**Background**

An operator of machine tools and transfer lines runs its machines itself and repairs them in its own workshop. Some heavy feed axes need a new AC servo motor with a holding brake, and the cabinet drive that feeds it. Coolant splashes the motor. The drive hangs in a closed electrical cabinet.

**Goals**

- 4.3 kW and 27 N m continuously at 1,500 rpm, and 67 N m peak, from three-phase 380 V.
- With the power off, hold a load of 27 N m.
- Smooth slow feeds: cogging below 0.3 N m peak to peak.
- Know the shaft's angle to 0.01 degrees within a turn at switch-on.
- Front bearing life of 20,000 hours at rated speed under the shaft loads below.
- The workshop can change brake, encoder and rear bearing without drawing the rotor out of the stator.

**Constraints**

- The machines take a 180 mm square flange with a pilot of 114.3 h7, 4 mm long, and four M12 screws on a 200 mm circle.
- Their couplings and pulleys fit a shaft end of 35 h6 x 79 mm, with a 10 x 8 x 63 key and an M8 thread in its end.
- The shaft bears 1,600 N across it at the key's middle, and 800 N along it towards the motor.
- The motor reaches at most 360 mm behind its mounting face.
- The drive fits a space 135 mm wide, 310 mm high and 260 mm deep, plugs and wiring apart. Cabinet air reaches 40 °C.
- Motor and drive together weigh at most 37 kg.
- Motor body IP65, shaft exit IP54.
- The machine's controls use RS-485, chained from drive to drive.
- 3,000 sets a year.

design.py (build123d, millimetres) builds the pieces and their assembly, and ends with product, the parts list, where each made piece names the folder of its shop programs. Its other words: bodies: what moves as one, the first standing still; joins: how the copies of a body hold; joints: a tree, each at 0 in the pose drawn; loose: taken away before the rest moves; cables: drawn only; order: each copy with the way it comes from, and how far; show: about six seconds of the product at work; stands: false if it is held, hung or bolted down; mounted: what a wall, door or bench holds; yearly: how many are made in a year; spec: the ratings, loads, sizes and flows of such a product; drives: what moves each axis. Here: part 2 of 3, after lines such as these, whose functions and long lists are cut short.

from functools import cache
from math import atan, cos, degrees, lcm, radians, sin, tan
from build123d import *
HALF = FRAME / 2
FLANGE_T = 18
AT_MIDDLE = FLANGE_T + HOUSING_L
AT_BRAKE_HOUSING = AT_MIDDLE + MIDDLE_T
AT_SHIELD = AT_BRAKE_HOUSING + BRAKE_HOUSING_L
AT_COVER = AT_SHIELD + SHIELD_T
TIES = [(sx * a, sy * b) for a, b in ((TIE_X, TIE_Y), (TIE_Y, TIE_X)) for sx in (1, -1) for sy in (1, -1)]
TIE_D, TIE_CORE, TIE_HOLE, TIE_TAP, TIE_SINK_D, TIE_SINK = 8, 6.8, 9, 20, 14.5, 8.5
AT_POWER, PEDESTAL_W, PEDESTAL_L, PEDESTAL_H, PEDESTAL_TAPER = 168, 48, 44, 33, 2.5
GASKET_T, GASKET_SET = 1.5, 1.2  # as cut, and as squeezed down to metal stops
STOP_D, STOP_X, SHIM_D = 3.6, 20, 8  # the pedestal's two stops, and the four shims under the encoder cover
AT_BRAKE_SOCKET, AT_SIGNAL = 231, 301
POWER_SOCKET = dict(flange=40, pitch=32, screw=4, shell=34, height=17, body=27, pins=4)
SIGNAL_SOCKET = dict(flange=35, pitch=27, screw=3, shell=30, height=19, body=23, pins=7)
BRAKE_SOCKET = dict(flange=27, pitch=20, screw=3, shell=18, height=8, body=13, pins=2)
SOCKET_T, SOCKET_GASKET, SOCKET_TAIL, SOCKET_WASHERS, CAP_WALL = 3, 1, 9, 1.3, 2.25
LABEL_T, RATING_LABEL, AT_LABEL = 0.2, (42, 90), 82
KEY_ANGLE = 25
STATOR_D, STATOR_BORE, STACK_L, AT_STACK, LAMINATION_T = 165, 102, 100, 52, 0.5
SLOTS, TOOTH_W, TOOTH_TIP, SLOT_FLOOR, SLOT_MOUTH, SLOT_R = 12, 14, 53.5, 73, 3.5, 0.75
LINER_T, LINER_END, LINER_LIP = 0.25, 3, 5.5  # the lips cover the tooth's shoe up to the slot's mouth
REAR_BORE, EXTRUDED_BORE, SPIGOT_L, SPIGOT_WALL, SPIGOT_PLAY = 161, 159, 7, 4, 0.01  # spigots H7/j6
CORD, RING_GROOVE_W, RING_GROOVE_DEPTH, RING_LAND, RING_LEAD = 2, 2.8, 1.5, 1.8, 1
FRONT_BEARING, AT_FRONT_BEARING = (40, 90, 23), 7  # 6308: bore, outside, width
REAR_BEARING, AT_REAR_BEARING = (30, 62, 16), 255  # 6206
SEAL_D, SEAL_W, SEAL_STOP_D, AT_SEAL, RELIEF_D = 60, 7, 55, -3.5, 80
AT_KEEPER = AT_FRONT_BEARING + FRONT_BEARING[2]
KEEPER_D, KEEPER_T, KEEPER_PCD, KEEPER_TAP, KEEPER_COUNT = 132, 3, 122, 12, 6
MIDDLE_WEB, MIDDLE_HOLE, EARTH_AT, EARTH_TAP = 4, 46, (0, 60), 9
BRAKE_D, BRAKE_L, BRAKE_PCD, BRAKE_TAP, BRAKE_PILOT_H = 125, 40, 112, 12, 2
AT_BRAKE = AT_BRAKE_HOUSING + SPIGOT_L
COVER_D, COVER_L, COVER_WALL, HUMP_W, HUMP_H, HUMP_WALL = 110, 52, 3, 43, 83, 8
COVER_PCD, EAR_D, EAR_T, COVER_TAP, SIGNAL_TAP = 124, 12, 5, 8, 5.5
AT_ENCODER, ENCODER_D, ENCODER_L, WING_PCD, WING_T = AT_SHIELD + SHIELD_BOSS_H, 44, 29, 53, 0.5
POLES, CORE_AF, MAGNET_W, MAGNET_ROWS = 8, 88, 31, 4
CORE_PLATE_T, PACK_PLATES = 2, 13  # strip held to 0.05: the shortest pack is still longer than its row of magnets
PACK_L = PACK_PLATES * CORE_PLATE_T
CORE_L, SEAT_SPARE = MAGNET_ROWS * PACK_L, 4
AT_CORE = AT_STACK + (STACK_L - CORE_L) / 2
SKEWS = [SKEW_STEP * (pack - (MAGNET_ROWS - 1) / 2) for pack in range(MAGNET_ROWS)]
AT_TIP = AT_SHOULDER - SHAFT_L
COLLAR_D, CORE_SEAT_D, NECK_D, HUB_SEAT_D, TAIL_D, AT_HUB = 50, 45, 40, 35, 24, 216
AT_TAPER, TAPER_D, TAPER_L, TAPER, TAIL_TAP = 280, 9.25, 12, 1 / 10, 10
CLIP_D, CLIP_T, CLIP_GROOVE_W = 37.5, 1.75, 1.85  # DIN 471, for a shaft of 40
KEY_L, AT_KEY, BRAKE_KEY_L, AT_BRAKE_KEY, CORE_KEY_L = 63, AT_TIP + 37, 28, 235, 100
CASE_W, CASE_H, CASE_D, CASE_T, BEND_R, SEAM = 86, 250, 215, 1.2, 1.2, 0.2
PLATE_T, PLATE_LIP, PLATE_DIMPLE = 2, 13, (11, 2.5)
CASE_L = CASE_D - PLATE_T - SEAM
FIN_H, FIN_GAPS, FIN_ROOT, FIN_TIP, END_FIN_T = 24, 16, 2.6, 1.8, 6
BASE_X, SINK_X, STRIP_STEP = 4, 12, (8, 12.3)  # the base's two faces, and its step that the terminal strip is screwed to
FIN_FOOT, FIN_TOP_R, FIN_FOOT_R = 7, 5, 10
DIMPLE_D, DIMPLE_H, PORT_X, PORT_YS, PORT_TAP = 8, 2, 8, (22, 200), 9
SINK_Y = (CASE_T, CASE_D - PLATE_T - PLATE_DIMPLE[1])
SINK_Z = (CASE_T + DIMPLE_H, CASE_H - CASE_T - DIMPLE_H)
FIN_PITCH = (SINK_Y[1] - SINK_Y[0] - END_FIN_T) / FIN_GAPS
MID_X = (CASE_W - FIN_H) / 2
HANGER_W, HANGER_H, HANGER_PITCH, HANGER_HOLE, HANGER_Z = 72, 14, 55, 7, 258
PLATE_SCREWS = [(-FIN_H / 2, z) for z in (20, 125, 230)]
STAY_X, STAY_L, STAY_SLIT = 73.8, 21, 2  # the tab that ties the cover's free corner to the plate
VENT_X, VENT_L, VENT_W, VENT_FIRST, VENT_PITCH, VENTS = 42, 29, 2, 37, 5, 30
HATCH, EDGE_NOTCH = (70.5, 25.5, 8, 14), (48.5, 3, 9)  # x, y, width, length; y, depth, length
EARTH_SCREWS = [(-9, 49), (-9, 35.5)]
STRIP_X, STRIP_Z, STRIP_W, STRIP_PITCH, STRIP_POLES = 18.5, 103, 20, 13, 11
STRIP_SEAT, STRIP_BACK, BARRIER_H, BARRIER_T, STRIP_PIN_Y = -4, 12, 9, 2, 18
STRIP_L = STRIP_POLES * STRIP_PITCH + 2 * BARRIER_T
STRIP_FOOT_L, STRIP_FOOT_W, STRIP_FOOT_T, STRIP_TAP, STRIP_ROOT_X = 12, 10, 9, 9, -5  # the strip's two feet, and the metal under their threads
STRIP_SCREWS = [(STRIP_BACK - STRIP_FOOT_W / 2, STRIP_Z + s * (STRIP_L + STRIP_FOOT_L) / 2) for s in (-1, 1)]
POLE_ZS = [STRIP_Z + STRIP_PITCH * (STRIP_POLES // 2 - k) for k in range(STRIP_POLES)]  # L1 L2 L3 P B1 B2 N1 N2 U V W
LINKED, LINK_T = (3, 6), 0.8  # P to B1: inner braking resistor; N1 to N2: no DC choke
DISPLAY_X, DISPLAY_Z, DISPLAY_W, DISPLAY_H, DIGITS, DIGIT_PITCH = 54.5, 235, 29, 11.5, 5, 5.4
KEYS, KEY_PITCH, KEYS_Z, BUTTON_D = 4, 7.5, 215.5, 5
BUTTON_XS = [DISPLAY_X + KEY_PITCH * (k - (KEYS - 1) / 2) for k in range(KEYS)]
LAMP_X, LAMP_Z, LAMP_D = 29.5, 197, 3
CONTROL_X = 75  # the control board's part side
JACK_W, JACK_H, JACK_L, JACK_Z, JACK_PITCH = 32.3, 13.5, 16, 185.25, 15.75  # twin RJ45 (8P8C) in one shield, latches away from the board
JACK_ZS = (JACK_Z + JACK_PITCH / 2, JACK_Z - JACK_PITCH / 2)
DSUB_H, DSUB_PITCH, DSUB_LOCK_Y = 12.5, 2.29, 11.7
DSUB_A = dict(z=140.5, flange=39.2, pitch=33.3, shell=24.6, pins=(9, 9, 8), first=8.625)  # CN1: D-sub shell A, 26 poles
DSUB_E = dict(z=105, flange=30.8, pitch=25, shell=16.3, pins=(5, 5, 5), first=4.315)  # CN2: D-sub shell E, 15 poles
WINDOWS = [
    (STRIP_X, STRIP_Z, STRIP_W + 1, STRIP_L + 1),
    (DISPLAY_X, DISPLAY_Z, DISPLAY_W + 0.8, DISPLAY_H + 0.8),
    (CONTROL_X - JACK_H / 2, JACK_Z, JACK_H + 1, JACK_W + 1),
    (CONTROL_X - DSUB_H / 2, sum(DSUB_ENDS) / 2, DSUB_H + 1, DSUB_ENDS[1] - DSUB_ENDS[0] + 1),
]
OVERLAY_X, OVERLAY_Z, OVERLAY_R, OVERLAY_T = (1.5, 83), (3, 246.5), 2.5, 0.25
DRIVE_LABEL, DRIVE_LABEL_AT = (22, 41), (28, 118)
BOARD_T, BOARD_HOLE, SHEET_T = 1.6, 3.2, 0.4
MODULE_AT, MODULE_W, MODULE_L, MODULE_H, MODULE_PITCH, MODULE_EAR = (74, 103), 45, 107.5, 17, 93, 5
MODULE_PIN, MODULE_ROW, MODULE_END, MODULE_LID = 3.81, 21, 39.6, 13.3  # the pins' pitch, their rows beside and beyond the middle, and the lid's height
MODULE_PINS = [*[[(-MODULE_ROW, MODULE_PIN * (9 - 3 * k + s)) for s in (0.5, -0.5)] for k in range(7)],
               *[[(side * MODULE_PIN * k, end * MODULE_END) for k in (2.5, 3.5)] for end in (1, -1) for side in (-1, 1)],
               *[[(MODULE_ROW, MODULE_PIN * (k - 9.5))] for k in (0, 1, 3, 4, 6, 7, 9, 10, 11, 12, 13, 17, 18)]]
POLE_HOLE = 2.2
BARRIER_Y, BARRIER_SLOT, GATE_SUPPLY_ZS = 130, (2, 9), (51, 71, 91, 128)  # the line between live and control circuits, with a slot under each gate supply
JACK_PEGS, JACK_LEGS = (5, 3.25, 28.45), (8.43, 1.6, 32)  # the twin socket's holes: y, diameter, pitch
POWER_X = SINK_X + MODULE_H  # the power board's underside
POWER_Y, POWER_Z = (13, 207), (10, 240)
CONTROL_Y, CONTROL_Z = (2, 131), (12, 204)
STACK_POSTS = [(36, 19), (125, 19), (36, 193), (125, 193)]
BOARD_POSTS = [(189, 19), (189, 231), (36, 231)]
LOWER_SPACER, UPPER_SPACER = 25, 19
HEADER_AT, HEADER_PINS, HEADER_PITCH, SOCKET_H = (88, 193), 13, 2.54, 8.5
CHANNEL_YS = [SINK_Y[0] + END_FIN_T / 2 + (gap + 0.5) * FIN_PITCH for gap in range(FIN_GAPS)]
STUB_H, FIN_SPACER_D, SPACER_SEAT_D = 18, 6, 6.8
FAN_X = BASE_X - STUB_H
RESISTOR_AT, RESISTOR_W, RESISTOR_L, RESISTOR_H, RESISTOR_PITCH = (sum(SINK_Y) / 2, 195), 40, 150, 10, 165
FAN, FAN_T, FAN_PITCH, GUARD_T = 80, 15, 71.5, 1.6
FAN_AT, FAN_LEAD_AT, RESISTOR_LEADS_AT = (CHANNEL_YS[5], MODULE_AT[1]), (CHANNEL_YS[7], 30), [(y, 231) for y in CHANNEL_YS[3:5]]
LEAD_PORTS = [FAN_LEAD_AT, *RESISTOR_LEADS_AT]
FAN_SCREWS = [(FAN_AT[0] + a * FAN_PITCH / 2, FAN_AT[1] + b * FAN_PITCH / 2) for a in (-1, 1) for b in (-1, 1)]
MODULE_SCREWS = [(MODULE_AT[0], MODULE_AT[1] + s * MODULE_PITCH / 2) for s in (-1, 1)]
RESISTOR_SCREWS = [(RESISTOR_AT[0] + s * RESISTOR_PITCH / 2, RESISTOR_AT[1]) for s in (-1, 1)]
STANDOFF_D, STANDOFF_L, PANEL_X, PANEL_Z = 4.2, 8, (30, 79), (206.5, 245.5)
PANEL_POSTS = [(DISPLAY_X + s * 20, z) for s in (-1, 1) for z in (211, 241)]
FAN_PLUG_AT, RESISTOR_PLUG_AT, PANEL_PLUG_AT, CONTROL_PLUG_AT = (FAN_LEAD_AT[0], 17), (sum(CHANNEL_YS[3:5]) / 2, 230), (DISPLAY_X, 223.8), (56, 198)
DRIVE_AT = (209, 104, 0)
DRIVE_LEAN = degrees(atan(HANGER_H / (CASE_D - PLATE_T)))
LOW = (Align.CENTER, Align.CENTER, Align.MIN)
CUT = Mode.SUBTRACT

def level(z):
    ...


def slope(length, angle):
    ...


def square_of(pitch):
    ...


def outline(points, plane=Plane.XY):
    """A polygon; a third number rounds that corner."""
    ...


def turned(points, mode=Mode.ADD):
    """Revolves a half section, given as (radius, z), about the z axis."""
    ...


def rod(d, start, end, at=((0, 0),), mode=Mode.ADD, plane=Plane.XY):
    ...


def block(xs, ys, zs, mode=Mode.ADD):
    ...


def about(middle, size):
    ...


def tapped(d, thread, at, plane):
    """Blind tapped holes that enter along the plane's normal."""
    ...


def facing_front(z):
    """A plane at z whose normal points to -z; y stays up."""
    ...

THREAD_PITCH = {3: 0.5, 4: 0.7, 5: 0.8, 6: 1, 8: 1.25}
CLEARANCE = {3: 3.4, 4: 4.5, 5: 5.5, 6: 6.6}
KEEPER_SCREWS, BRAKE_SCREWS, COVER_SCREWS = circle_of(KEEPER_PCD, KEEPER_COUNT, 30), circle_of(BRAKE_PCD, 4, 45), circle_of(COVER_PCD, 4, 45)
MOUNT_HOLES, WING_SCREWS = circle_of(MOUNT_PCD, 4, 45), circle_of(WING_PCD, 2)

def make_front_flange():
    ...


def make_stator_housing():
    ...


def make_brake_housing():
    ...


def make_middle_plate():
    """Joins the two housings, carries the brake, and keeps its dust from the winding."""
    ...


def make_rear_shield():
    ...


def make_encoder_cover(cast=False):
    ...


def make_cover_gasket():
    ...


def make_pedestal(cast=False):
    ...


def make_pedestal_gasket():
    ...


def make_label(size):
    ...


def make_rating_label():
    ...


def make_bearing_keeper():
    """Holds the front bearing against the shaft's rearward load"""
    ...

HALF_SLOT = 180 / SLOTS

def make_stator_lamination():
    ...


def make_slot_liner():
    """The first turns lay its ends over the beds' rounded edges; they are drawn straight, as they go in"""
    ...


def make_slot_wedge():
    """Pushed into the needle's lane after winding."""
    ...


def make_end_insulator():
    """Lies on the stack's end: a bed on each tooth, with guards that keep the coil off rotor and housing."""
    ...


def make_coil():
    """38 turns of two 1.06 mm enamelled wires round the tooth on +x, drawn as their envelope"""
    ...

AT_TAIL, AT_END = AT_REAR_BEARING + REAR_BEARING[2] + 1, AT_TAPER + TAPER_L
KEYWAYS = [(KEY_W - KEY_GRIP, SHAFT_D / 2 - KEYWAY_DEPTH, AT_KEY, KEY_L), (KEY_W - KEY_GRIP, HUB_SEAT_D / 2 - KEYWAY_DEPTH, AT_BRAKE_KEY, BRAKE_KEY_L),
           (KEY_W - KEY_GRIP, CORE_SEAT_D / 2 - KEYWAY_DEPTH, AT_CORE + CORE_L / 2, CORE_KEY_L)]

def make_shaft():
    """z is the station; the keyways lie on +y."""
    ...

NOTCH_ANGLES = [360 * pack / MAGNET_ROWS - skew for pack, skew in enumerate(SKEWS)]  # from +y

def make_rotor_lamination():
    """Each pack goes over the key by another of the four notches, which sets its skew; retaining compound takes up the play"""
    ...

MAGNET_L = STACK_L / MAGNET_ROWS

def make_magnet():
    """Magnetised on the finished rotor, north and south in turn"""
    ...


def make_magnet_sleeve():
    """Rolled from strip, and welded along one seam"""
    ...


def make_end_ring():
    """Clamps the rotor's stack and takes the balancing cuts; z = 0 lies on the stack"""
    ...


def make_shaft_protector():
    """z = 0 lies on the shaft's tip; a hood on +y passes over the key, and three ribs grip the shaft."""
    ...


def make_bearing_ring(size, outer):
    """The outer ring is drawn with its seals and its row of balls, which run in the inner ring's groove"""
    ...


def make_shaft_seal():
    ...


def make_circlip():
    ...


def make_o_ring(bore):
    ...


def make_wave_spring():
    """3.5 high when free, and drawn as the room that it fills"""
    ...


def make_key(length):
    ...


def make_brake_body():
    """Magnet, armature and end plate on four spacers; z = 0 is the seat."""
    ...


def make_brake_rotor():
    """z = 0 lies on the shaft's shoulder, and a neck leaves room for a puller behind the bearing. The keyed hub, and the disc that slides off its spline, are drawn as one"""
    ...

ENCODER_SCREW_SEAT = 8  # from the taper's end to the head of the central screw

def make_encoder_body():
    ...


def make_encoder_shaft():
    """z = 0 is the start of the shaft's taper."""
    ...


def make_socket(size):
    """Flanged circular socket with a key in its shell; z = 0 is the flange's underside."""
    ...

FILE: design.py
def make_socket_gasket(size):
    """As squeezed, from 1.2."""
    with BuildPart() as gasket:
        with BuildSketch():
            RectangleRounded(size["flange"], size["flange"], 3)
            Circle(size["body"] / 2 + 0.5, mode=CUT)
            with Locations(*square_of(size["pitch"])):
                Circle(CLEARANCE[size["screw"]] / 2, mode=CUT)
        extrude(amount=SOCKET_GASKET)
    return gasket.part


def make_dust_cap(size):
    """Rubber cap with a pull tab, tethered to the socket's gasket; z = 0 is the gasket's underside."""
    r, rim = size["shell"] / 2 + CAP_WALL, SOCKET_GASKET + SOCKET_T + size["height"]
    top, reach, strap, skirt = rim + 2, r + 13, 1.4, SOCKET_GASKET + SOCKET_T + SOCKET_WASHERS + 3.3
    with BuildPart() as cap:
        add(make_socket_gasket(size))
        turned([(0, rim), (size["shell"] / 2 - 0.4, rim), (size["shell"] / 2 - 0.4, skirt), (r - 0.4, skirt),
                (r - 0.4, rim), (r, rim), (r, top), (0, top)])
        loop, edge, root = top / 2 - 0.5, top - 0.3, r - 1.5
        extrude(outline([(root, edge), (reach, edge, loop), (reach, 0, loop), (root - 1, 0), (root - 1, SOCKET_GASKET), (reach - strap, SOCKET_GASKET, loop - 1),
                         (reach - strap, edge - strap, loop - 1), (root, edge - strap)], Plane.XZ), 4, both=True)
        extrude(outline([(-root, edge), (-r - 9, edge - 1.5), (-r - 9, edge - 1.5 - strap), (-root, edge - strap)], Plane.XZ), 4, both=True)
    return cap.part


def make_screw(d, length, head_d, head_h, drive):
    """z = 0 is the face that bears on the work. drive: hex (socket cap), cross (pan head) or button."""
    r, tip = head_d / 2, 0.1 * d
    crown = {"hex": [(r, 0.9 * head_h), (r - 0.1 * head_h, head_h)], "cross": [(r, head_h, 0.55 * head_h)], "button": [(r, 0.15 * head_h), (0.6 * r, head_h, 0.5 * r)]}[drive]
    with BuildPart() as screw:
        turned([(0, -length), (d / 2 - tip, -length), (d / 2, tip - length), (d / 2, 0), (r, 0), *crown, (0, head_h)])
        with BuildSketch(level(head_h)):
            if drive == "cross":
                Rectangle(1.05 * d, 0.22 * d)
                Rectangle(0.22 * d, 1.05 * d)
            else:
                RegularPolygon((0.39 if drive == "hex" else 0.31) * d, 6, major_radius=False)
        extrude(amount=-0.55 * head_h, mode=CUT)
    return screw.part


def make_cap_screw(d, length):
    return make_screw(d, length, {3: 5.5, 4: 7, 5: 8.5, 6: 10, 8: 13}[d], d, "hex")


def make_pan_screw(d, length):
    return make_screw(d, length, *{3: (5.6, 2.4), 4: (8, 3.1), 5: (9.5, 3.7)}[d], "cross")


def make_button_screw(d, length):
    return make_screw(d, length, *{3: (5.7, 1.65), 4: (7.6, 2.2)}[d], "button")


WASHER_T = 0.8


def make_earth_screw():
    """Pan head M4 x 8 with a captive toothed washer; z = 0 is the washer's underside."""
    with BuildPart() as screw:
        rod(9, 0, WASHER_T)
        with Locations((0, 0, WASHER_T)):
            add(make_pan_screw(4, 8))
    return screw.part


def make_socket_screw(d, length):
    """Pan head with a captive spring washer and plain washer; z = 0 is the plain washer's underside."""
    with BuildPart() as screw:
        rod(2 * d, 0, 0.5)
        rod(1.8 * d, 0, SOCKET_WASHERS)
        with Locations((0, 0, SOCKET_WASHERS)):
            add(make_pan_screw(d, length))
    return screw.part


def make_flanged_screw(d, length):
    """Button head on a flange whose serrations lock it and bite through paint."""
    with BuildPart() as screw:
        add(make_button_screw(d, length))
        rod({3: 6.9, 4: 9.4}[d], 0, 0.6)
    return screw.part


def make_shim():
    with BuildPart() as shim:
        rod(SHIM_D, 0, GASKET_SET)
        rod(4.1, 0, GASKET_SET, mode=CUT)
    return shim.part


def make_ring_lug():
    with BuildPart() as lug:
        rod(8, 0, WASHER_T)
        block(about(0, 4), (0, 9), (0, WASHER_T))
        block(about(0, 4), (6, 12), (0, 4))
        rod(4.3, 0, WASHER_T, mode=CUT)
    return lug.part


# ---------------------------------------------------------------- drive: chassis and cover
SIDE = Plane.YZ  # sketches on it are (y, z) of the drive, and rise along +x
FRONT = Plane.XZ  # sketches on it are (x, z) of the drive, and rise toward the viewer
PORTS = [(PORT_X, y) for y in PORT_YS]
STAY_AT = (STAY_X, PORT_YS[1])
LEAD_PORT_D = 9.5  # it passes the fan's plug
# where the fins are cut down: from channel to channel, and the span of z
FIN_POCKETS = [((CHANNEL_YS[2], CHANNEL_YS[8]), about(FAN_AT[1], FAN + 2)), ((CHANNEL_YS[0], CHANNEL_YS[-1]), about(RESISTOR_AT[1], RESISTOR_W + 2))]


def heat_sink_section():
    front, rear = SINK_Y
    (step_x, step_y), fins = STRIP_STEP, [(BASE_X, front + END_FIN_T / 2 + k * FIN_PITCH) for k in range(1, FIN_GAPS)]
    with BuildSketch() as section:
        add(outline([(-FIN_H, front), (step_x, front), (step_x, step_y), (SINK_X, step_y), (SINK_X, rear), (-FIN_H, rear), (-FIN_H, rear - END_FIN_T),
                     (BASE_X, rear - END_FIN_T), fins[0], (STRIP_ROOT_X, fins[0][1]), (STRIP_ROOT_X, front + END_FIN_T), (-FIN_H, front + END_FIN_T)]))
        with Locations(*fins):
            add(outline([(0, FIN_ROOT / 2), (-FIN_H - BASE_X, FIN_TIP / 2, 0.6), (-FIN_H - BASE_X, -FIN_TIP / 2, 0.6), (0, -FIN_ROOT / 2)]))
    return section.sketch


def make_heat_sink():
    (foot, top), tips = SINK_Z, -FIN_H - 0.01
    with BuildPart() as sink:
        with BuildSketch(level(foot)):
            add(heat_sink_section())
        extrude(amount=CASE_H)
        # the fins stop short of the case's bottom, and their corners are rounded
        extrude(outline([(CASE_W, 0), (CASE_W, top), (tips, top, FIN_TOP_R), (tips, FIN_FOOT, FIN_FOOT_R), (0, FIN_FOOT), (0, 0)], FRONT),
                CASE_D, dir=(0, 1, 0), mode=Mode.INTERSECT)
        rod(4, 0, -SINK_Y[0] - END_FIN_T, EARTH_SCREWS, CUT, FRONT)
        # the seats of fan and resistor, their leads' ways, and the threads for all that the sink carries
        for ys, zs in FIN_POCKETS:
            block((-FIN_H, FAN_X), ys, zs, CUT)
        rod(SPACER_SEAT_D, FAN_X, BASE_X, FAN_SCREWS, CUT, SIDE)
        tapped(4, STRIP_TAP, [(-y, z) for y, z in STRIP_SCREWS], Plane((STRIP_STEP[0], 0, 0), x_dir=(0, -1, 0), z_dir=(-1, 0, 0)))
        for d, places in ((3, STACK_POSTS + BOARD_POSTS), (4, FAN_SCREWS + RESISTOR_SCREWS), (5, MODULE_SCREWS), (LEAD_PORT_D, LEAD_PORTS)):
            rod(d, BASE_X, SINK_X, places, CUT, SIDE)
        rod(4, -SINK_Y[1], END_FIN_T - SINK_Y[1], PLATE_SCREWS, CUT, FRONT)
        tapped(3, PORT_TAP, PORTS, level(foot))
        tapped(3, PORT_TAP, [(-x, y) for x, y in PORTS], facing_front(top))
    return sink.part


def dimples(plane, at, d, height, thickness, hole):
    """Embossed screw seats; the plane is the sheet's outer face, and its normal points inward."""
    for rise, mode in ((thickness, Mode.ADD), (0, CUT)):
        with Locations(plane.offset(rise)), Locations(*at):
            Cone(d / 2 + height, d / 2, height, align=LOW, mode=mode)
    rod(hole, 0, height + thickness, at, CUT, plane)


CASE_R = BEND_R + CASE_T
CORNER_RELIEF = CASE_R + CASE_T  # the corners close from here on
BUTTON_HOLE, LAMP_HOLE = BUTTON_D + 0.7, LAMP_D + 1.2


def make_drive_cover():
    """One sheet: the right side, with top, bottom and front bent from it."""
    w, h, t = CASE_W, CASE_H, CASE_T
    with BuildPart() as cover:
        extrude(outline([(0, 0), (w, 0, CASE_R), (w, h, CASE_R), (0, h), (0, h - t), (w - t, h - t, BEND_R), (w - t, t, BEND_R), (0, t)], FRONT.offset(-CASE_R)),
                CASE_L - CASE_R, dir=(0, 1, 0))
        extrude(outline([(0, 0), (w, 0, CASE_R), (w, 2 * CASE_R), (w - t, 2 * CASE_R), (w - t, t, BEND_R), (0, t)], level(CASE_R)), h - 2 * CASE_R, dir=(0, 0, 1))
        block((0, w - CORNER_RELIEF), (0, t), (0, h))
        for z in (0, h - t):
            block((0, w - CORNER_RELIEF), (t + SEAM, CASE_R), (z, z + t))
        with BuildSketch(FRONT):
            for x, z, width, height in WINDOWS:
                with Locations((x, z)):
                    Rectangle(width, height)
            with Locations(*[(x, KEYS_Z) for x in BUTTON_XS]):
                Circle(BUTTON_HOLE / 2)
            with Locations((LAMP_X, LAMP_Z)):
                Circle(LAMP_HOLE / 2)
            with Locations(*PANEL_POSTS):
                Circle(STANDOFF_D / 2)
        extrude(amount=-t, mode=CUT)
        # vents in the top, and the same in the bottom
        with BuildSketch():
            with Locations(*[(VENT_X, VENT_FIRST + k * VENT_PITCH) for k in range(VENTS)]):
                SlotOverall(VENT_L, VENT_W)
        extrude(amount=h, mode=CUT)
        block(about(HATCH[0], HATCH[2]), about(HATCH[1], HATCH[3]), (h - t, h), CUT)
        block((0, EDGE_NOTCH[1]), about(EDGE_NOTCH[0], EDGE_NOTCH[2]), (h - t, h), CUT)
        dimples(Plane.XY, [*PORTS, STAY_AT], DIMPLE_D, DIMPLE_H, t, CLEARANCE[3])
        dimples(facing_front(h), [(-x, y) for x, y in PORTS], DIMPLE_D, DIMPLE_H, t, CLEARANCE[3])
    return cover.part


LIP_X, LIP_Z = CASE_W - CASE_T - SEAM, about(CASE_H / 2, CASE_H - 24)
PLATE_EDGE = LIP_X - 2 * PLATE_T - 2
HANGER_XS, HANGER_EDGES = about(MID_X, HANGER_PITCH), about(MID_X, HANGER_W)
STAY_ROOT, CLINCH_D = SINK_Z[0] + 2 * PLATE_T, 4.2


def make_mounting_plate():
    """The drive's back, with its two hangers and a lip that steadies the cover; y = 0 is the cabinet's wall."""
    t, (left, right), under = PLATE_T, HANGER_EDGES, SINK_Z[0]
    with BuildPart() as plate:
        # the lower hanger mirrors the upper, with open slots
        extrude(outline([(-FIN_H, 0), (left, 0), (left, -HANGER_H), (right, -HANGER_H), (right, STAY_ROOT), (PLATE_EDGE, STAY_ROOT), (PLATE_EDGE, CASE_H),
                         (right, CASE_H), (right, CASE_H + HANGER_H), (left, CASE_H + HANGER_H), (left, SINK_Z[1]), (-FIN_H, SINK_Z[1])], FRONT), t, dir=(0, -1, 0))
        extrude(outline([(PLATE_EDGE, 0), (LIP_X, 0, 2 * t), (LIP_X, -PLATE_LIP), (LIP_X - t, -PLATE_LIP), (LIP_X - t, -t, t), (PLATE_EDGE, -t)], level(LIP_Z[0])),
                LIP_Z[1] - LIP_Z[0], dir=(0, 0, 1))
        extrude(outline([(0, STAY_ROOT + 1), (0, under, 2 * t), (-STAY_L, under), (-STAY_L, under + t), (-t, under + t, t), (-t, STAY_ROOT + 1)], SIDE.offset(right + STAY_SLIT)),
                PLATE_EDGE - right - STAY_SLIT, dir=(1, 0, 0))
        rod(CLINCH_D, under, under + t, [(STAY_X, STAY_AT[1] - CASE_D)], CUT)
        with BuildSketch(FRONT):
            with Locations(*[(x, HANGER_Z) for x in HANGER_XS]):
                Circle(HANGER_HOLE / 2)
            with Locations(*[(x, -HANGER_H) for x in HANGER_XS]):
                SlotCenterToCenter(2 * (CASE_H + HANGER_H - HANGER_Z), HANGER_HOLE, rotation=90)
        extrude(amount=t, mode=CUT)
        dimples(FRONT, PLATE_SCREWS, *PLATE_DIMPLE, t, CLEARANCE[4])
    return plate.part


def make_front_overlay():
    """x and y are the front's x and z."""
    with BuildPart() as overlay:
        with BuildSketch():
            with Locations((sum(OVERLAY_X) / 2, sum(OVERLAY_Z) / 2)):
                RectangleRounded(OVERLAY_X[1] - OVERLAY_X[0], OVERLAY_Z[1] - OVERLAY_Z[0], OVERLAY_R)
            for x, z, width, height in WINDOWS:
                with Locations((x, z)):
                    RectangleRounded(width + 0.6, height + 0.6, 0.8, mode=CUT)
            with Locations((DISPLAY_X, KEYS_Z)):
                SlotCenterToCenter(KEY_PITCH * (KEYS - 1), BUTTON_D + 2, mode=CUT)
            with Locations((LAMP_X, LAMP_Z)):
                Circle(LAMP_D / 2 + 0.4, mode=CUT)
        extrude(amount=OVERLAY_T)
    return overlay.part


def make_drive_label():
    return make_label(DRIVE_LABEL)


# ---------------------------------------------------------------- drive: boards
def rectangle(xs, ys):
    return [(xs[0], ys[0]), (xs[1], ys[0]), (xs[1], ys[1]), (xs[0], ys[1])]


POWER_OUTLINE = rectangle(POWER_Y, POWER_Z)
CONTROL_OUTLINE = [(-y, z) for y, z in rectangle(CONTROL_Y[::-1], CONTROL_Z)]  # its parts face -x, so its own x is the drive's -y
PANEL_OUTLINE = rectangle(PANEL_X, PANEL_Z)
MODULE_ACCESS_D = 8


def make_board(points, holes, slots=()):
    with BuildPart() as board:
        extrude(outline(points), BOARD_T, dir=(0, 0, 1))
        for d, places in holes:
            rod(d, 0, BOARD_T, places, CUT)
        if slots:
            with BuildSketch(), Locations(*slots):
                SlotOverall(*BARRIER_SLOT[::-1], rotation=90)
            extrude(amount=BOARD_T, mode=CUT)
    return board.part


def make_power_board():
    return make_board(POWER_OUTLINE, [(BOARD_HOLE, STACK_POSTS + BOARD_POSTS), (MODULE_ACCESS_D, MODULE_SCREWS), (POLE_HOLE, [(STRIP_PIN_Y, z) for z in POLE_ZS])],
                      [(BARRIER_Y, z) for z in GATE_SUPPLY_ZS])


def make_control_board():
    locks = [(DSUB_LOCK_Y, z) for size in (DSUB_A, DSUB_E) for z in about(size["z"], size["pitch"])]
    jack = [(d, [(-y, z) for z in about(JACK_Z, pitch)]) for y, d, pitch in (JACK_PEGS, JACK_LEGS)]
    return make_board(CONTROL_OUTLINE, [(BOARD_HOLE, [(-y, z) for y, z in STACK_POSTS + locks]), *jack])


def make_display_board():
    return make_board(PANEL_OUTLINE, [(BOARD_HOLE, PANEL_POSTS)])


SHEET_Y, HEADER_L = (STRIP_BACK + 2, CONTROL_Y[1] + 1), HEADER_PINS * HEADER_PITCH


def make_insulating_sheet():
    with BuildPart() as sheet:
        with BuildSketch():
            add(outline([(*p, 2) for p in rectangle(SHEET_Y, CONTROL_Z)]))
            with Locations(*STACK_POSTS):
                Circle(CLEARANCE[3] / 2, mode=CUT)
            with Locations(HEADER_AT):
                RectangleRounded(HEADER_L + 3, 8, 1, mode=CUT)
        extrude(amount=SHEET_T)
    return sheet.part


# ---------------------------------------------------------------- drive: bought parts
CONTACT_W, CONTACT_H, CONTACT_T = 10, 9, 3


def make_terminal_strip():
    """x across, y along the poles, z out of the front; z = 0 is the contacts' face."""
    depth, poles = STRIP_BACK - STRIP_SEAT, [(0, z - STRIP_Z) for z in POLE_ZS]
    with BuildPart() as strip:
        block(about(0, STRIP_W), about(0, STRIP_L), (-depth, 0))
        with BuildSketch(FRONT):
            add(outline([(-STRIP_W / 2, 0), (STRIP_W / 2, 0), (STRIP_W / 2, BARRIER_H, 2), (-STRIP_W / 2, BARRIER_H, 2)]))
        barrier = extrude(amount=BARRIER_T / 2, both=True, mode=Mode.PRIVATE)
        with GridLocations(0, STRIP_PITCH, 1, STRIP_POLES + 1):
            add(barrier)
        with Locations(*poles):
            with Locations((0, 0, -CONTACT_T)):
                Box(CONTACT_W, CONTACT_H, CONTACT_T, align=LOW, mode=CUT)
            with Locations((CONTACT_W / 2 - 0.5, 0, -depth)):
                Box(1, 3, depth, align=LOW, mode=CUT)
        rod(5, -10, 0, poles, CUT)
        # a foot at each end is screwed to the heat sink, so that screwdriver and cables don't load the solder
        sole, feet = STRIP_STEP[0] - STRIP_X, [(z - STRIP_Z, STRIP_SEAT - y) for y, z in STRIP_SCREWS]
        for y, z in feet:
            block((sole, sole + STRIP_FOOT_T), about(y, STRIP_FOOT_L), about(z, STRIP_FOOT_W))
        rod(CLEARANCE[4], sole, sole + STRIP_FOOT_T, feet, CUT, SIDE)
    return strip.part


def make_terminal_contact():
    """A tapped plate, and its leg, which is staked behind the block and turns to the power board; its pin through the board is left off"""
    turn, back = STRIP_SEAT - STRIP_PIN_Y, STRIP_SEAT - STRIP_BACK
    with BuildPart() as contact:
        block(about(0, CONTACT_W), about(0, CONTACT_H), (-CONTACT_T, 0))
        block((CONTACT_W / 2 - 1, CONTACT_W / 2), about(0, 3), (back, 0))
        block((CONTACT_W / 2 - 1, CONTACT_W / 2), about(0, 4), (turn, back))
        block((CONTACT_W / 2 - 1, POWER_X - STRIP_X), about(0, 4), about(turn, 4))
        rod(4, -CONTACT_T, 0, mode=CUT)
    return contact.part


CLAMP_T = 1


def make_terminal_screw():
    """Pan head M4 with a captive square clamp; z = 0 is the clamp's underside."""
    with BuildPart() as screw:
        with BuildSketch():
            RectangleRounded(9, 9, 1)
        extrude(amount=CLAMP_T)
        with Locations((0, 0, CLAMP_T)):
            add(make_screw(4, 8, 7, 2.8, "cross"))
    return screw.part


LINK_REACH, LINK_LEG = 18, 4


def link_shape(start, grow):
    """The link's U, open toward -x, from start on."""
    with BuildSketch() as sketch:
        with Locations(((start + LINK_REACH + grow) / 2, 0)):
            RectangleRounded(LINK_REACH + grow - start, STRIP_PITCH + LINK_LEG + 2 * grow, 0.8)
        with Locations((LINK_REACH - LINK_LEG - 1 - grow, 0)):
            RectangleRounded(2 * LINK_REACH, STRIP_PITCH - LINK_LEG - 2 * grow, 1, align=(Align.MAX, Align.CENTER), mode=CUT)
    return sketch.sketch


def make_link_blade():
    eyes = [(0, s * STRIP_PITCH / 2) for s in (-1, 1)]
    with BuildPart() as blade:
        extrude(link_shape(0, 0), LINK_T)
        rod(8.5, 0, LINK_T, eyes)
        rod(4.3, 0, LINK_T, eyes, CUT)
    return blade.part


def make_link_sleeve():
    with BuildPart() as sleeve:
        with BuildSketch(level(-0.6)):
            add(link_shape(STRIP_W / 2 + 0.2, 0.6))
        extrude(amount=LINK_T + 1.2)
        extrude(link_shape(0, 0), LINK_T, mode=CUT)
    return sleeve.part


def make_jack():
    """Twin RJ45 socket; z = 0 is its mouth, and the board lies at x = 0."""
    with BuildPart() as jack:
        block((-JACK_H, 0), about(0, JACK_W), (-JACK_L, 0))
        for xs, width in (((-9.2, -2.2), 11.9), ((-11, -9.2), 6.3), ((-12.6, -11), 4.1)):
            for y in about(0, JACK_PITCH):
                block(xs, about(y, width), (-14, 0), CUT)
    return jack.part


def make_jack_insert():
    with BuildPart() as insert:
        for xs, width in (((-9.2, -2.2), 11.9), ((-11, -9.2), 6.3), ((-12.6, -11), 4.1)):
            block(xs, about(0, width), (-14, -0.3))
        for xs, width in (((-9.1, -2.3), 11.7), ((-10.9, -9.1), 6.1), ((-12.5, -10.9), 3.9)):
            block(xs, about(0, width), (-13, 0), CUT)
    return insert.part


def d_shape(length, height):
    lean = slope(height, 10)
    return outline([(height / 2, -length / 2 + lean, 2), (height / 2, length / 2 - lean, 2), (-height / 2, length / 2, 2), (-height / 2, -length / 2, 2)])

def make_dsub_shell(size):
    """Flange, D-shaped shell and two 4-40 jack posts; z = 0 is the flange's face."""
    posts = [(0, s * size["pitch"] / 2) for s in (-1, 1)]
    with BuildPart() as shell:
        with BuildSketch():
            RectangleRounded(DSUB_H, size["flange"], 1)
        extrude(amount=-0.8)
        extrude(d_shape(size["shell"] + 0.6, 7.9), 6, dir=(0, 0, 1))
        with BuildSketch():
            with Locations(*posts):
                RegularPolygon(2.35, 6, major_radius=False)
        extrude(amount=5)
        rod(2.8, 0.5, 5, posts, CUT)
        extrude(d_shape(size["shell"] - 0.4, 6.9), 6, both=True, mode=CUT)
    return shell.part


def dsub_contacts(size):
    """Row and height of a socket's contacts, from contact 1. Row -1 lies on the shell's wide side; the middle row starts half a pitch higher."""
    return [(row, size["first"] + ((row == 0) / 2 - n) * DSUB_PITCH) for row, count in enumerate(size["pins"], -1) for n in range(count)]


def make_dsub_body(size):
    rows = [(2 * row, y) for row, y in dsub_contacts(size)]
    with BuildPart() as body:
        block(about(0, DSUB_H), about(0, size["flange"]), (-DSUB_LOCK_Y - 4, -0.8))
        with BuildSketch(level(-0.8)):
            add(d_shape(size["shell"] - 0.4, 6.9))
        extrude(amount=7)
        rod(1, 2, 7, rows, CUT)
    return body.part


DISPLAY_DEPTH = STANDOFF_L - 0.2


def segments():
    with BuildSketch() as sketch:
        with GridLocations(DIGIT_PITCH, 0, DIGITS, 1):
            with GridLocations(0, 3.4, 1, 3):
                Rectangle(2.3, 0.6)
            with GridLocations(3.2, 3.4, 2, 2):
                Rectangle(0.6, 2.7)
            with Locations((2.5, -3.5)):
                Circle(0.35)
    return sketch.sketch


def make_display_mask():
    with BuildPart() as mask:
        block(about(0, DISPLAY_W), about(0, DISPLAY_H), (DISPLAY_DEPTH - 1, DISPLAY_DEPTH))
        extrude(segments(), DISPLAY_DEPTH, mode=CUT)
    return mask.part


def make_display_digits():
    with BuildPart() as digits:
        block(about(0, DISPLAY_W), about(0, DISPLAY_H), (0, DISPLAY_DEPTH - 1))
        extrude(segments(), DISPLAY_DEPTH)
    return digits.part


def make_button():
    with BuildPart() as button:
        block(about(0, 6), about(0, 6), (0, 3.6))
        turned([(0, 3.6), (1.75, 3.6), (1.75, 5), (BUTTON_D / 2, 5), (BUTTON_D / 2, STANDOFF_L + 2, 0.8), (0, STANDOFF_L + 2)])
    return button.part


def make_lamp():
    """The LED is at the bus's potential, and stands on the board; only its light pipe reaches the cover, whose face is z = 0."""
    with BuildPart() as lamp:
        block((POWER_X + BOARD_T - LAMP_X, 6), about(0, 4.6), (-POWER_Y[0] - 7, -POWER_Y[0]))
        block((POWER_X + BOARD_T - LAMP_X, 4), about(0, LAMP_D), (-POWER_Y[0], -7))
        block((-2, 4), about(0, LAMP_D + 1), (-7, -3.5))
        turned([(0, -3.5), (LAMP_D / 2, -3.5), (LAMP_D / 2, 0.6, 1.2), (0, 0.6)])
    return lamp.part


def make_power_module():
    """Rectifier, brake chopper, inverter and thermistor in the Econo 2 outline. The board lies on its four corner posts; the pins are drawn only as far as the board"""
    screws = [(0, s * MODULE_PITCH / 2) for s in (-1, 1)]
    with BuildPart() as module:
        with BuildSketch():
            RectangleRounded(MODULE_W, MODULE_L, 3)
        extrude(amount=MODULE_LID)
        with BuildSketch(level(MODULE_EAR)):
            with Locations(*[(0, s * MODULE_L / 2) for s in (-1, 1)]):
                SlotCenterToCenter(MODULE_L - MODULE_PITCH, 12, rotation=90)
        extrude(amount=MODULE_H, mode=CUT)
        rod(CLEARANCE[5], 0, MODULE_EAR, screws, CUT)
        with Locations(level(MODULE_LID)):
            with GridLocations(MODULE_W - 8, MODULE_L - 8, 2, 2):
                Cylinder(2.5, MODULE_H - MODULE_LID, align=LOW)
            with Locations(*[place for pins in MODULE_PINS for place in pins]):
                Box(0.8, 0.8, MODULE_H - MODULE_LID, align=LOW)
    return module.part


RESISTOR_EAR = 2


def make_resistor():
    """Its two insulated leads are potted into the earthed case."""
    with BuildPart() as resistor:
        block(about(0, RESISTOR_W), about(0, RESISTOR_L), (0, RESISTOR_H))
        chamfer(resistor.edges().filter_by(Axis.Y).group_by(Axis.Z)[-1], 2)
        block(about(0, RESISTOR_W), about(0, RESISTOR_PITCH + 12), (0, RESISTOR_EAR))
        rod(CLEARANCE[4], 0, RESISTOR_EAR, [(0, s * RESISTOR_PITCH / 2) for s in (-1, 1)], CUT)
    return resistor.part


FAN_HUB_D = 32


def make_fan_frame():
    """z = 0 is the outlet, on the fins."""
    with BuildPart() as frame:
        with BuildSketch():
            RectangleRounded(FAN, FAN, 4)
            Circle(FAN / 2 - 1.5, mode=CUT)
            with Locations(*square_of(FAN_PITCH)):
                Circle(CLEARANCE[4] / 2, mode=CUT)
        extrude(amount=FAN_T)
        with BuildSketch():
            Circle(FAN_HUB_D / 2)
            Rectangle(FAN - 2, 4)
            Rectangle(4, FAN - 2)
        extrude(amount=2)
        rod(8, 2, FAN_T - 3)
    return frame.part


def make_fan_impeller():
    with BuildPart() as impeller:
        rod(FAN_HUB_D, 2.5, FAN_T - 1)
        with Locations((0, 0, FAN_T / 2 + 0.7)), PolarLocations(FAN / 4 + 5, 7):
            Box(FAN / 2 - 14, 18, 1, rotation=(30, 0, 0))
        rod(FAN - 5, 2.5, FAN_T - 1, mode=Mode.INTERSECT)
        rod(8.1, 2.5, FAN_T - 3, mode=CUT)
    return impeller.part


def make_fan_guard():
    with BuildPart() as guard:
        with BuildSketch():
            for r in range(FAN // 2 - 2, 0, -7):
                Circle(r)
                Circle(r - GUARD_T, mode=CUT)
            with PolarLocations(FAN_PITCH * 0.36, 4, 45):
                Rectangle(FAN_PITCH * 0.66, GUARD_T)
            with Locations(*square_of(FAN_PITCH)):
                Circle(4)
                Circle(CLEARANCE[4] / 2, mode=CUT)
        extrude(amount=GUARD_T)
    return guard.part


def make_fin_spacer():
    with BuildPart() as tube:
        rod(FIN_SPACER_D, 0, STUB_H)
        rod(4.2, 0, STUB_H, mode=CUT)
    return tube.part


def make_lead_bush():
    """Slit along one side, to go over the lead."""
    r, length = LEAD_PORT_D / 2, SINK_X - BASE_X
    with BuildPart() as bush:
        turned([(1.3, -length), (r + 0.3, -length), (r + 0.3, 0), (r + 1.25, 0), (r + 1.25, 1.5), (1.3, 1.5)])
        block((0, LEAD_PORT_D), about(0, 0.2), (-length, 1.5), CUT)
    return bush.part


def make_clinch_nut():
    with BuildPart() as nut:
        rod(6.3, 0, 1.5)
        rod(CLINCH_D, -0.9, 0)
        rod(3, -0.9, 1.5, mode=CUT)
    return nut.part


SPACER_STUD = 6


def make_spacer(length):
    """Hexagon spacer M3, stud below and thread above."""
    with BuildPart() as spacer:
        with BuildSketch():
            RegularPolygon(2.75, 6, major_radius=False)
        extrude(amount=length)
        rod(3, -SPACER_STUD, 0)
        rod(3, length - SPACER_STUD - 1, length, mode=CUT)
    return spacer.part


def make_standoff():
    with BuildPart() as standoff:
        rod(STANDOFF_D, 0, STANDOFF_L)
        rod(3, 0, STANDOFF_L, mode=CUT)
    return standoff.part


HEADER_H = CONTROL_X - POWER_X - BOARD_T - SOCKET_H


def make_stacking_header():
    with BuildPart() as header:
        for z in (0, HEADER_H - 2.5):
            block(about(0, HEADER_L), about(0, 2 * HEADER_PITCH), (z, z + 2.5))
        with GridLocations(HEADER_PITCH, HEADER_PITCH, HEADER_PINS, 2):
            Box(0.64, 0.64, HEADER_H + 6, align=LOW)
    return header.part


def make_stacking_socket():
    with BuildPart() as socket:
        block(about(0, HEADER_L), about(0, 2 * HEADER_PITCH), (0, SOCKET_H))
        with GridLocations(HEADER_PITCH, HEADER_PITCH, HEADER_PINS, 2):
            Box(0.7, 0.7, 6.5, align=LOW, mode=CUT)
    return socket.part


PLUG_H = 9


def make_plug(poles, pitch):
    """A keyed wire-to-board header with its plug in it."""
    length = (poles - 1) * pitch + 5
    with BuildPart() as plug:
        block(about(0, length), about(0, 5.8), (0, PLUG_H - 2))
        block(about(0, length - 1.6), about(0, 4), (0, PLUG_H))
    return plug.part


# ---------------------------------------------------------------- places
MOTOR = Plane((0, 0, HALF), x_dir=(-1, 0, 0), z_dir=(0, 1, 0)).location
ROTOR = MOTOR * Rot(0, 0, -KEY_ANGLE)
DRIVE = Pos(*DRIVE_AT) * Rot(DRIVE_LEAN, 0, 0)
FLIP = Rot(0, 180, 0)
PEDESTAL_FOOT = HALF + GASKET_SET
PEDESTAL_HEAD = PEDESTAL_FOOT + PEDESTAL_H
LAMINATIONS, CORE_PLATES = round(STACK_L / LAMINATION_T), MAGNET_ROWS * PACK_PLATES
RING_MIDDLE = RING_LAND + RING_GROOVE_W / 2


def on_axis(station, at=(0, 0)):
    return MOTOR * Pos(*at, station)


def on_rotor(station, turn=0):
    return ROTOR * Pos(0, 0, station) * Rot(0, 0, turn)


def on_top(station, height, at=(0, 0)):
    """Upright, on the motor's top."""
    return Pos(at[0], station + at[1], HALF + height)


def on_side(x, at):
    """In the drive, facing right."""
    return DRIVE * SIDE.offset(x).location * Pos(*at)


def on_front(y, at):
    """In the drive, facing the viewer."""
    return DRIVE * FRONT.offset(-y).location * Pos(*at)


def magnet_places():
    """A row of magnets lies in the middle of each pack."""
    return [on_rotor(AT_CORE + pack * PACK_L + (PACK_L - MAGNET_L) / 2, skew + 360 * k / POLES) for pack, skew in enumerate(SKEWS) for k in range(POLES)]


def link_places():
    """Each linked pair of poles has one link to the left, and over it one to the right."""
    return [on_front(STRIP_SEAT - layer * LINK_T, (STRIP_X, POLE_ZS[pole] - STRIP_PITCH / 2)) * Rot(0, 0, turn) for pole in LINKED for layer, turn in ((0, 180), (1, 0))]


def under_screw(pole):
    return 2 * LINK_T if pole in LINKED or pole - 1 in LINKED else 0


if __name__ == "__main__":
    stator_lamination, slot_liner, end_insulator, coil = make_stator_lamination(), make_slot_liner(), make_end_insulator(), make_coil()
    rotor_lamination, magnet, end_ring, rear_o_ring = make_rotor_lamination(), make_magnet(), make_end_ring(), make_o_ring(REAR_BORE)
    flange_screw, tie_screw, keeper_screw, brake_screw = make_cap_screw(8, 25), make_cap_screw(8, 90), make_button_screw(4, 12), make_cap_screw(6, 50)
    cover_screw, pedestal_screw, socket_screw = make_cap_screw(4, 12), make_socket_screw(4, 45), make_socket_screw(3, 10)
    slot_wedge, shim, fin_spacer, lead_bush, strip_screw = make_slot_wedge(), make_shim(), make_fin_spacer(), make_lead_bush(), make_pan_screw(4, 16)
    small_screw, resistor_screw, module_screw, earth_screw = make_pan_screw(3, 6), make_pan_screw(4, 30), make_pan_screw(5, 12), make_earth_screw()
    case_screw, plate_screw, fan_screw = make_flanged_screw(3, 8), make_flanged_screw(4, 8), make_button_screw(4, 40)
    contact, terminal_screw, link_blade, link_sleeve = make_terminal_contact(), make_terminal_screw(), make_link_blade(), make_link_sleeve()
    jack_insert, button, standoff, panel_plug = make_jack_insert(), make_button(), make_standoff(), make_plug(6, 2.5)
    board_spacer, lower_spacer, upper_spacer = make_spacer(MODULE_H), make_spacer(LOWER_SPACER), make_spacer(UPPER_SPACER)
    socket_top = SOCKET_GASKET + SOCKET_T
    assembly = Compound(children=[
        on_axis(0) * make_front_flange(),  # Front flange-1
        on_axis(FLANGE_T) * make_stator_housing(),  # Stator housing-1
        on_axis(AT_MIDDLE) * make_middle_plate(),  # Middle plate-1
        on_axis(AT_BRAKE_HOUSING) * make_brake_housing(),  # Brake housing-1
        on_axis(AT_SHIELD) * make_rear_shield(),  # Rear shield-1
        on_axis(AT_COVER + (GASKET_SET - GASKET_T) / 2) * make_cover_gasket(),  # Cover gasket-1
        *[on_axis(AT_COVER, p) * shim for p in COVER_SCREWS],  # Cover shim
        on_axis(AT_COVER + GASKET_SET) * make_encoder_cover(),  # Encoder cover-1
        *[on_axis(TIE_SINK, p) * FLIP * flange_screw for p in TIES],  # Flange screw
        *[on_axis(AT_COVER - TIE_SINK, p) * tie_screw for p in TIES],  # Tie screw
        *[on_axis(AT_COVER + GASKET_SET + EAR_T, p) * cover_screw for p in COVER_SCREWS],  # Cover screw
        on_axis(FLANGE_T + RING_MIDDLE) * make_o_ring(STATOR_D),  # Front O-ring-1
        *[on_axis(z) * rear_o_ring for z in (AT_MIDDLE - RING_MIDDLE, AT_BRAKE_HOUSING + RING_MIDDLE, AT_SHIELD - RING_MIDDLE)],  # Rear O-ring
        *[on_axis(AT_STACK + k * LAMINATION_T) * stator_lamination for k in range(LAMINATIONS)],  # Stator lamination
        *[on_axis(AT_STACK - LINER_END) * Rot(0, 0, (2 * k + 1) * HALF_SLOT) * slot_liner for k in range(SLOTS)],  # Slot liner
        on_axis(AT_STACK) * FLIP * end_insulator,  # End insulator-1
        on_axis(AT_STACK + STACK_L) * end_insulator,  # End insulator-2
        *[on_axis(AT_STACK + STACK_L / 2) * Rot(0, 0, 60 + 2 * k * HALF_SLOT) * coil for k in range(SLOTS)],  # Coil
        *[on_axis(AT_STACK - LINER_END) * Rot(0, 0, (2 * k + 1) * HALF_SLOT) * slot_wedge for k in range(SLOTS)],  # Slot wedge
        on_axis(AT_MIDDLE - SPIGOT_L, EARTH_AT) * FLIP * make_ring_lug(),  # Earth lug-1
        on_axis(AT_MIDDLE - SPIGOT_L - WASHER_T, EARTH_AT) * FLIP * earth_screw,  # Earth screw-1
        on_rotor(0) * make_shaft(),  # Shaft-1
        *[on_rotor(AT_CORE + k * CORE_PLATE_T, -NOTCH_ANGLES[k // PACK_PLATES]) * rotor_lamination for k in range(CORE_PLATES)],  # Rotor lamination
        *[place * magnet for place in magnet_places()],  # Magnet
        on_rotor(AT_STACK) * make_magnet_sleeve(),  # Magnet sleeve-1
        on_rotor(AT_CORE) * FLIP * end_ring,  # End ring-1
        on_rotor(AT_CORE + CORE_L) * end_ring,  # End ring-2
        on_rotor(AT_KEY) * Pos(0, KEYWAYS[0][1]) * make_key(KEY_L),  # Shaft key-1
        on_rotor(AT_BRAKE_KEY) * Pos(0, KEYWAYS[1][1]) * make_key(BRAKE_KEY_L),  # Brake key-1
        on_rotor(KEYWAYS[2][2]) * Pos(0, KEYWAYS[2][1]) * make_key(CORE_KEY_L),  # Core key-1
        on_rotor(AT_TIP) * make_shaft_protector(),  # Shaft protector-1
        on_axis(AT_SEAL) * make_shaft_seal(),  # Shaft seal-1
        on_rotor(AT_FRONT_BEARING - CLIP_T) * make_circlip(),  # Circlip-1
        on_axis(AT_FRONT_BEARING) * make_bearing_ring(FRONT_BEARING, True),  # Front bearing outer-1
        on_rotor(AT_FRONT_BEARING) * make_bearing_ring(FRONT_BEARING, False),  # Front bearing inner-1
        on_axis(AT_KEEPER) * make_bearing_keeper(),  # Bearing keeper-1
        *[on_axis(AT_KEEPER + KEEPER_T, p) * keeper_screw for p in KEEPER_SCREWS],  # Keeper screw
        on_axis(AT_REAR_BEARING) * make_bearing_ring(REAR_BEARING, True),  # Rear bearing outer-1
        on_rotor(AT_REAR_BEARING) * make_bearing_ring(REAR_BEARING, False),  # Rear bearing inner-1
        on_axis(AT_REAR_BEARING + REAR_BEARING[2]) * make_wave_spring(),  # Wave spring-1
        on_axis(AT_BRAKE) * make_brake_body(),  # Brake body-1
        on_rotor(AT_HUB) * make_brake_rotor(),  # Brake rotor-1
        *[on_axis(AT_BRAKE + BRAKE_L, p) * brake_screw for p in BRAKE_SCREWS],  # Brake screw
        on_axis(AT_ENCODER) * make_encoder_body(),  # Encoder body-1
        on_rotor(AT_TAPER) * make_encoder_shaft(),  # Encoder shaft-1
        on_rotor(AT_END + ENCODER_SCREW_SEAT) * make_cap_screw(4, 16),  # Encoder screw-1
        *[on_axis(AT_ENCODER + WING_T, p) * small_screw for p in WING_SCREWS],  # Wing screw
        on_top(AT_POWER, HALF + (GASKET_SET - GASKET_T) / 2) * make_pedestal_gasket(),  # Pedestal gasket-1
        on_top(AT_POWER, PEDESTAL_FOOT) * make_pedestal(),  # Pedestal-1
        on_top(AT_POWER, PEDESTAL_HEAD) * make_dust_cap(POWER_SOCKET),  # Power cap-1
        on_top(AT_POWER, PEDESTAL_HEAD + SOCKET_GASKET) * make_socket(POWER_SOCKET),  # Power socket-1
        *[on_top(AT_POWER, PEDESTAL_HEAD + socket_top, p) * pedestal_screw for p in square_of(POWER_SOCKET["pitch"])],  # Pedestal screw
        on_top(AT_SIGNAL, HUMP_H) * make_dust_cap(SIGNAL_SOCKET),  # Signal cap-1
        on_top(AT_SIGNAL, HUMP_H + SOCKET_GASKET) * make_socket(SIGNAL_SOCKET),  # Signal socket-1
        *[on_top(AT_SIGNAL, HUMP_H + socket_top, p) * socket_screw for p in square_of(SIGNAL_SOCKET["pitch"])],  # Socket screw
        on_top(AT_BRAKE_SOCKET, HALF) * make_socket_gasket(BRAKE_SOCKET),  # Brake socket gasket-1
        on_top(AT_BRAKE_SOCKET, HALF + SOCKET_GASKET) * make_socket(BRAKE_SOCKET),  # Brake socket-1
        *[on_top(AT_BRAKE_SOCKET, HALF + socket_top, p) * socket_screw for p in square_of(BRAKE_SOCKET["pitch"])],  # Socket screw
        on_top(AT_LABEL, HALF) * make_rating_label(),  # Rating label-1
        DRIVE * make_heat_sink(),  # Heat sink-1
        DRIVE * make_drive_cover(),  # Drive cover-1
        DRIVE * Pos(0, CASE_D) * make_mounting_plate(),  # Mounting plate-1
        on_front(0, (0, 0)) * make_front_overlay(),  # Front overlay-1
        on_side(CASE_W, DRIVE_LABEL_AT) * make_drive_label(),  # Drive label-1
        *[DRIVE * Pos(*p, CASE_H - DIMPLE_H) * case_screw for p in PORTS],  # Case screw
        *[DRIVE * Pos(*p, DIMPLE_H) * FLIP * case_screw for p in (*PORTS, STAY_AT)],  # Case screw
        DRIVE * Pos(*STAY_AT, SINK_Z[0] + PLATE_T) * make_clinch_nut(),  # Stay nut-1
        *[on_front(SINK_Y[1] + PLATE_T, p) * FLIP * plate_screw for p in PLATE_SCREWS],  # Plate screw
        *[on_front(SINK_Y[0], p) * Rot(0, 0, 30) * earth_screw for p in EARTH_SCREWS],  # Earth screw
        on_side(SINK_X, MODULE_AT) * make_power_module(),  # Power module-1
        *[on_side(SINK_X + MODULE_EAR, p) * module_screw for p in MODULE_SCREWS],  # Module screw
        *[on_side(FAN_X, p) * fin_spacer for p in FAN_SCREWS + RESISTOR_SCREWS],  # Fin spacer
        on_side(FAN_X, RESISTOR_AT) * FLIP * Rot(0, 0, 90) * make_resistor(),  # Braking resistor-1
        *[on_side(FAN_X - RESISTOR_EAR, p) * FLIP * resistor_screw for p in RESISTOR_SCREWS],  # Resistor screw
        on_side(FAN_X, FAN_AT) * FLIP * make_fan_frame(),  # Fan frame-1
        on_side(FAN_X, FAN_AT) * FLIP * make_fan_impeller(),  # Fan impeller-1
        on_side(FAN_X - FAN_T, FAN_AT) * FLIP * make_fan_guard(),  # Fan guard-1
        *[on_side(FAN_X - FAN_T - GUARD_T, p) * FLIP * fan_screw for p in FAN_SCREWS],  # Fan screw
        *[on_side(SINK_X, p) * lead_bush for p in LEAD_PORTS],  # Lead bush
        *[on_side(SINK_X, p) * board_spacer for p in STACK_POSTS + BOARD_POSTS],  # Board spacer
        on_side(POWER_X, (0, 0)) * make_power_board(),  # Power board-1
        *[on_side(POWER_X + BOARD_T, p) * small_screw for p in BOARD_POSTS],  # Board screw
        *[on_side(POWER_X + BOARD_T, p) * lower_spacer for p in STACK_POSTS],  # Lower spacer
        on_side(POWER_X + BOARD_T + LOWER_SPACER, (0, 0)) * make_insulating_sheet(),  # Insulating sheet-1
        *[on_side(CONTROL_X - UPPER_SPACER, p) * upper_spacer for p in STACK_POSTS],  # Upper spacer
        on_side(CONTROL_X + BOARD_T, (0, 0)) * FLIP * make_control_board(),  # Control board-1
        *[on_side(CONTROL_X + BOARD_T, p) * small_screw for p in STACK_POSTS],  # Board screw
        on_side(POWER_X + BOARD_T, HEADER_AT) * make_stacking_header(),  # Stacking header-1
        on_side(CONTROL_X - SOCKET_H, HEADER_AT) * make_stacking_socket(),  # Stacking socket-1
        on_side(POWER_X + BOARD_T, FAN_PLUG_AT) * make_plug(2, 2.5),  # Fan plug-1
        on_side(POWER_X + BOARD_T, RESISTOR_PLUG_AT) * make_plug(2, 10),  # Resistor plug-1
        on_side(CONTROL_X, CONTROL_PLUG_AT) * FLIP * panel_plug,  # Panel plug-1
        on_front(STANDOFF_L + BOARD_T, PANEL_PLUG_AT) * FLIP * panel_plug,  # Panel plug-2
        on_front(STRIP_SEAT, (STRIP_X, STRIP_Z)) * make_terminal_strip(),  # Terminal strip-1
        *[on_side(STRIP_STEP[0] + STRIP_FOOT_T, p) * strip_screw for p in STRIP_SCREWS],  # Strip screw
        *[on_front(STRIP_SEAT, (STRIP_X, z)) * contact for z in POLE_ZS],  # Terminal contact
        *[on_front(STRIP_SEAT - under_screw(k), (STRIP_X, z)) * terminal_screw for k, z in enumerate(POLE_ZS)],  # Terminal screw
        *[place * link_blade for place in link_places()],  # Link blade
        *[place * link_sleeve for place in link_places()],  # Link sleeve
        on_front(0, (LAMP_X, LAMP_Z)) * make_lamp(),  # Charge lamp-1
        on_front(-0.5, (CONTROL_X, JACK_Z)) * make_jack(),  # Bus socket-1
        *[on_front(-0.5, (CONTROL_X, z)) * jack_insert for z in JACK_ZS],  # Bus socket insert
        on_front(0, (CONTROL_X - DSUB_H / 2, DSUB_A["z"])) * make_dsub_shell(DSUB_A),  # Control socket shell-1
        on_front(0, (CONTROL_X - DSUB_H / 2, DSUB_A["z"])) * make_dsub_body(DSUB_A),  # Control socket-1
        on_front(0, (CONTROL_X - DSUB_H / 2, DSUB_E["z"])) * make_dsub_shell(DSUB_E),  # Feedback socket shell-1
        on_front(0, (CONTROL_X - DSUB_H / 2, DSUB_E["z"])) * make_dsub_body(DSUB_E),  # Feedback socket-1
        *[on_front(0, p) * FLIP * standoff for p in PANEL_POSTS],  # Standoff
        on_front(STANDOFF_L + BOARD_T, (0, 0)) * make_display_board(),  # Display board-1
        *[on_front(STANDOFF_L + BOARD_T, p) * FLIP * small_screw for p in PANEL_POSTS],  # Board screw
        on_front(STANDOFF_L, (DISPLAY_X, DISPLAY_Z)) * make_display_digits(),  # Display-1
        on_front(STANDOFF_L, (DISPLAY_X, DISPLAY_Z)) * make_display_mask(),  # Display mask-1
        *[on_front(STANDOFF_L, (x, KEYS_Z)) * button for x in BUTTON_XS],  # Button
    ])


# ---------------------------------------------------------------- product
def copies(name, last, first=1):
    return [f"{name}-{k}" for k in range(first, last + 1)]


def spot(place, x=0, y=0, z=0):
    return [round(v, 2) for v in (place * Pos(x, y, z)).position]


def way(place, x, y, z):
    return [round(v, 4) for v in (place * Pos(x, y, z)).position - place.position]


def put(names, side=None, travel=30, **more):
    step = {"put": [names] if isinstance(names, str) else names, **more}
    return {**step, "from": side, "travel": travel} if side else step


def made(folder, material, finish, **more):
    return {"folder": folder, "material": material, "finish": finish, **more}


def bought(name, finish, material, grams, **more):
    return {"bought": name, "finish": finish, "material": material, "grams": grams, **more}


def thread(d, start, end, male=False):
    return {"male": male, "d": d, "pitch": THREAD_PITCH[d], "from": [0, 0, start], "to": [0, 0, end]}


def spacer(length):
    return bought(f"hexagon spacer M3 x {length}, male-female", "brass", "brass C360", round(0.19 * length, 1),
                  threads=[thread(3, 0, -SPACER_STUD, True), thread(3, length, length - SPACER_STUD - 1)])
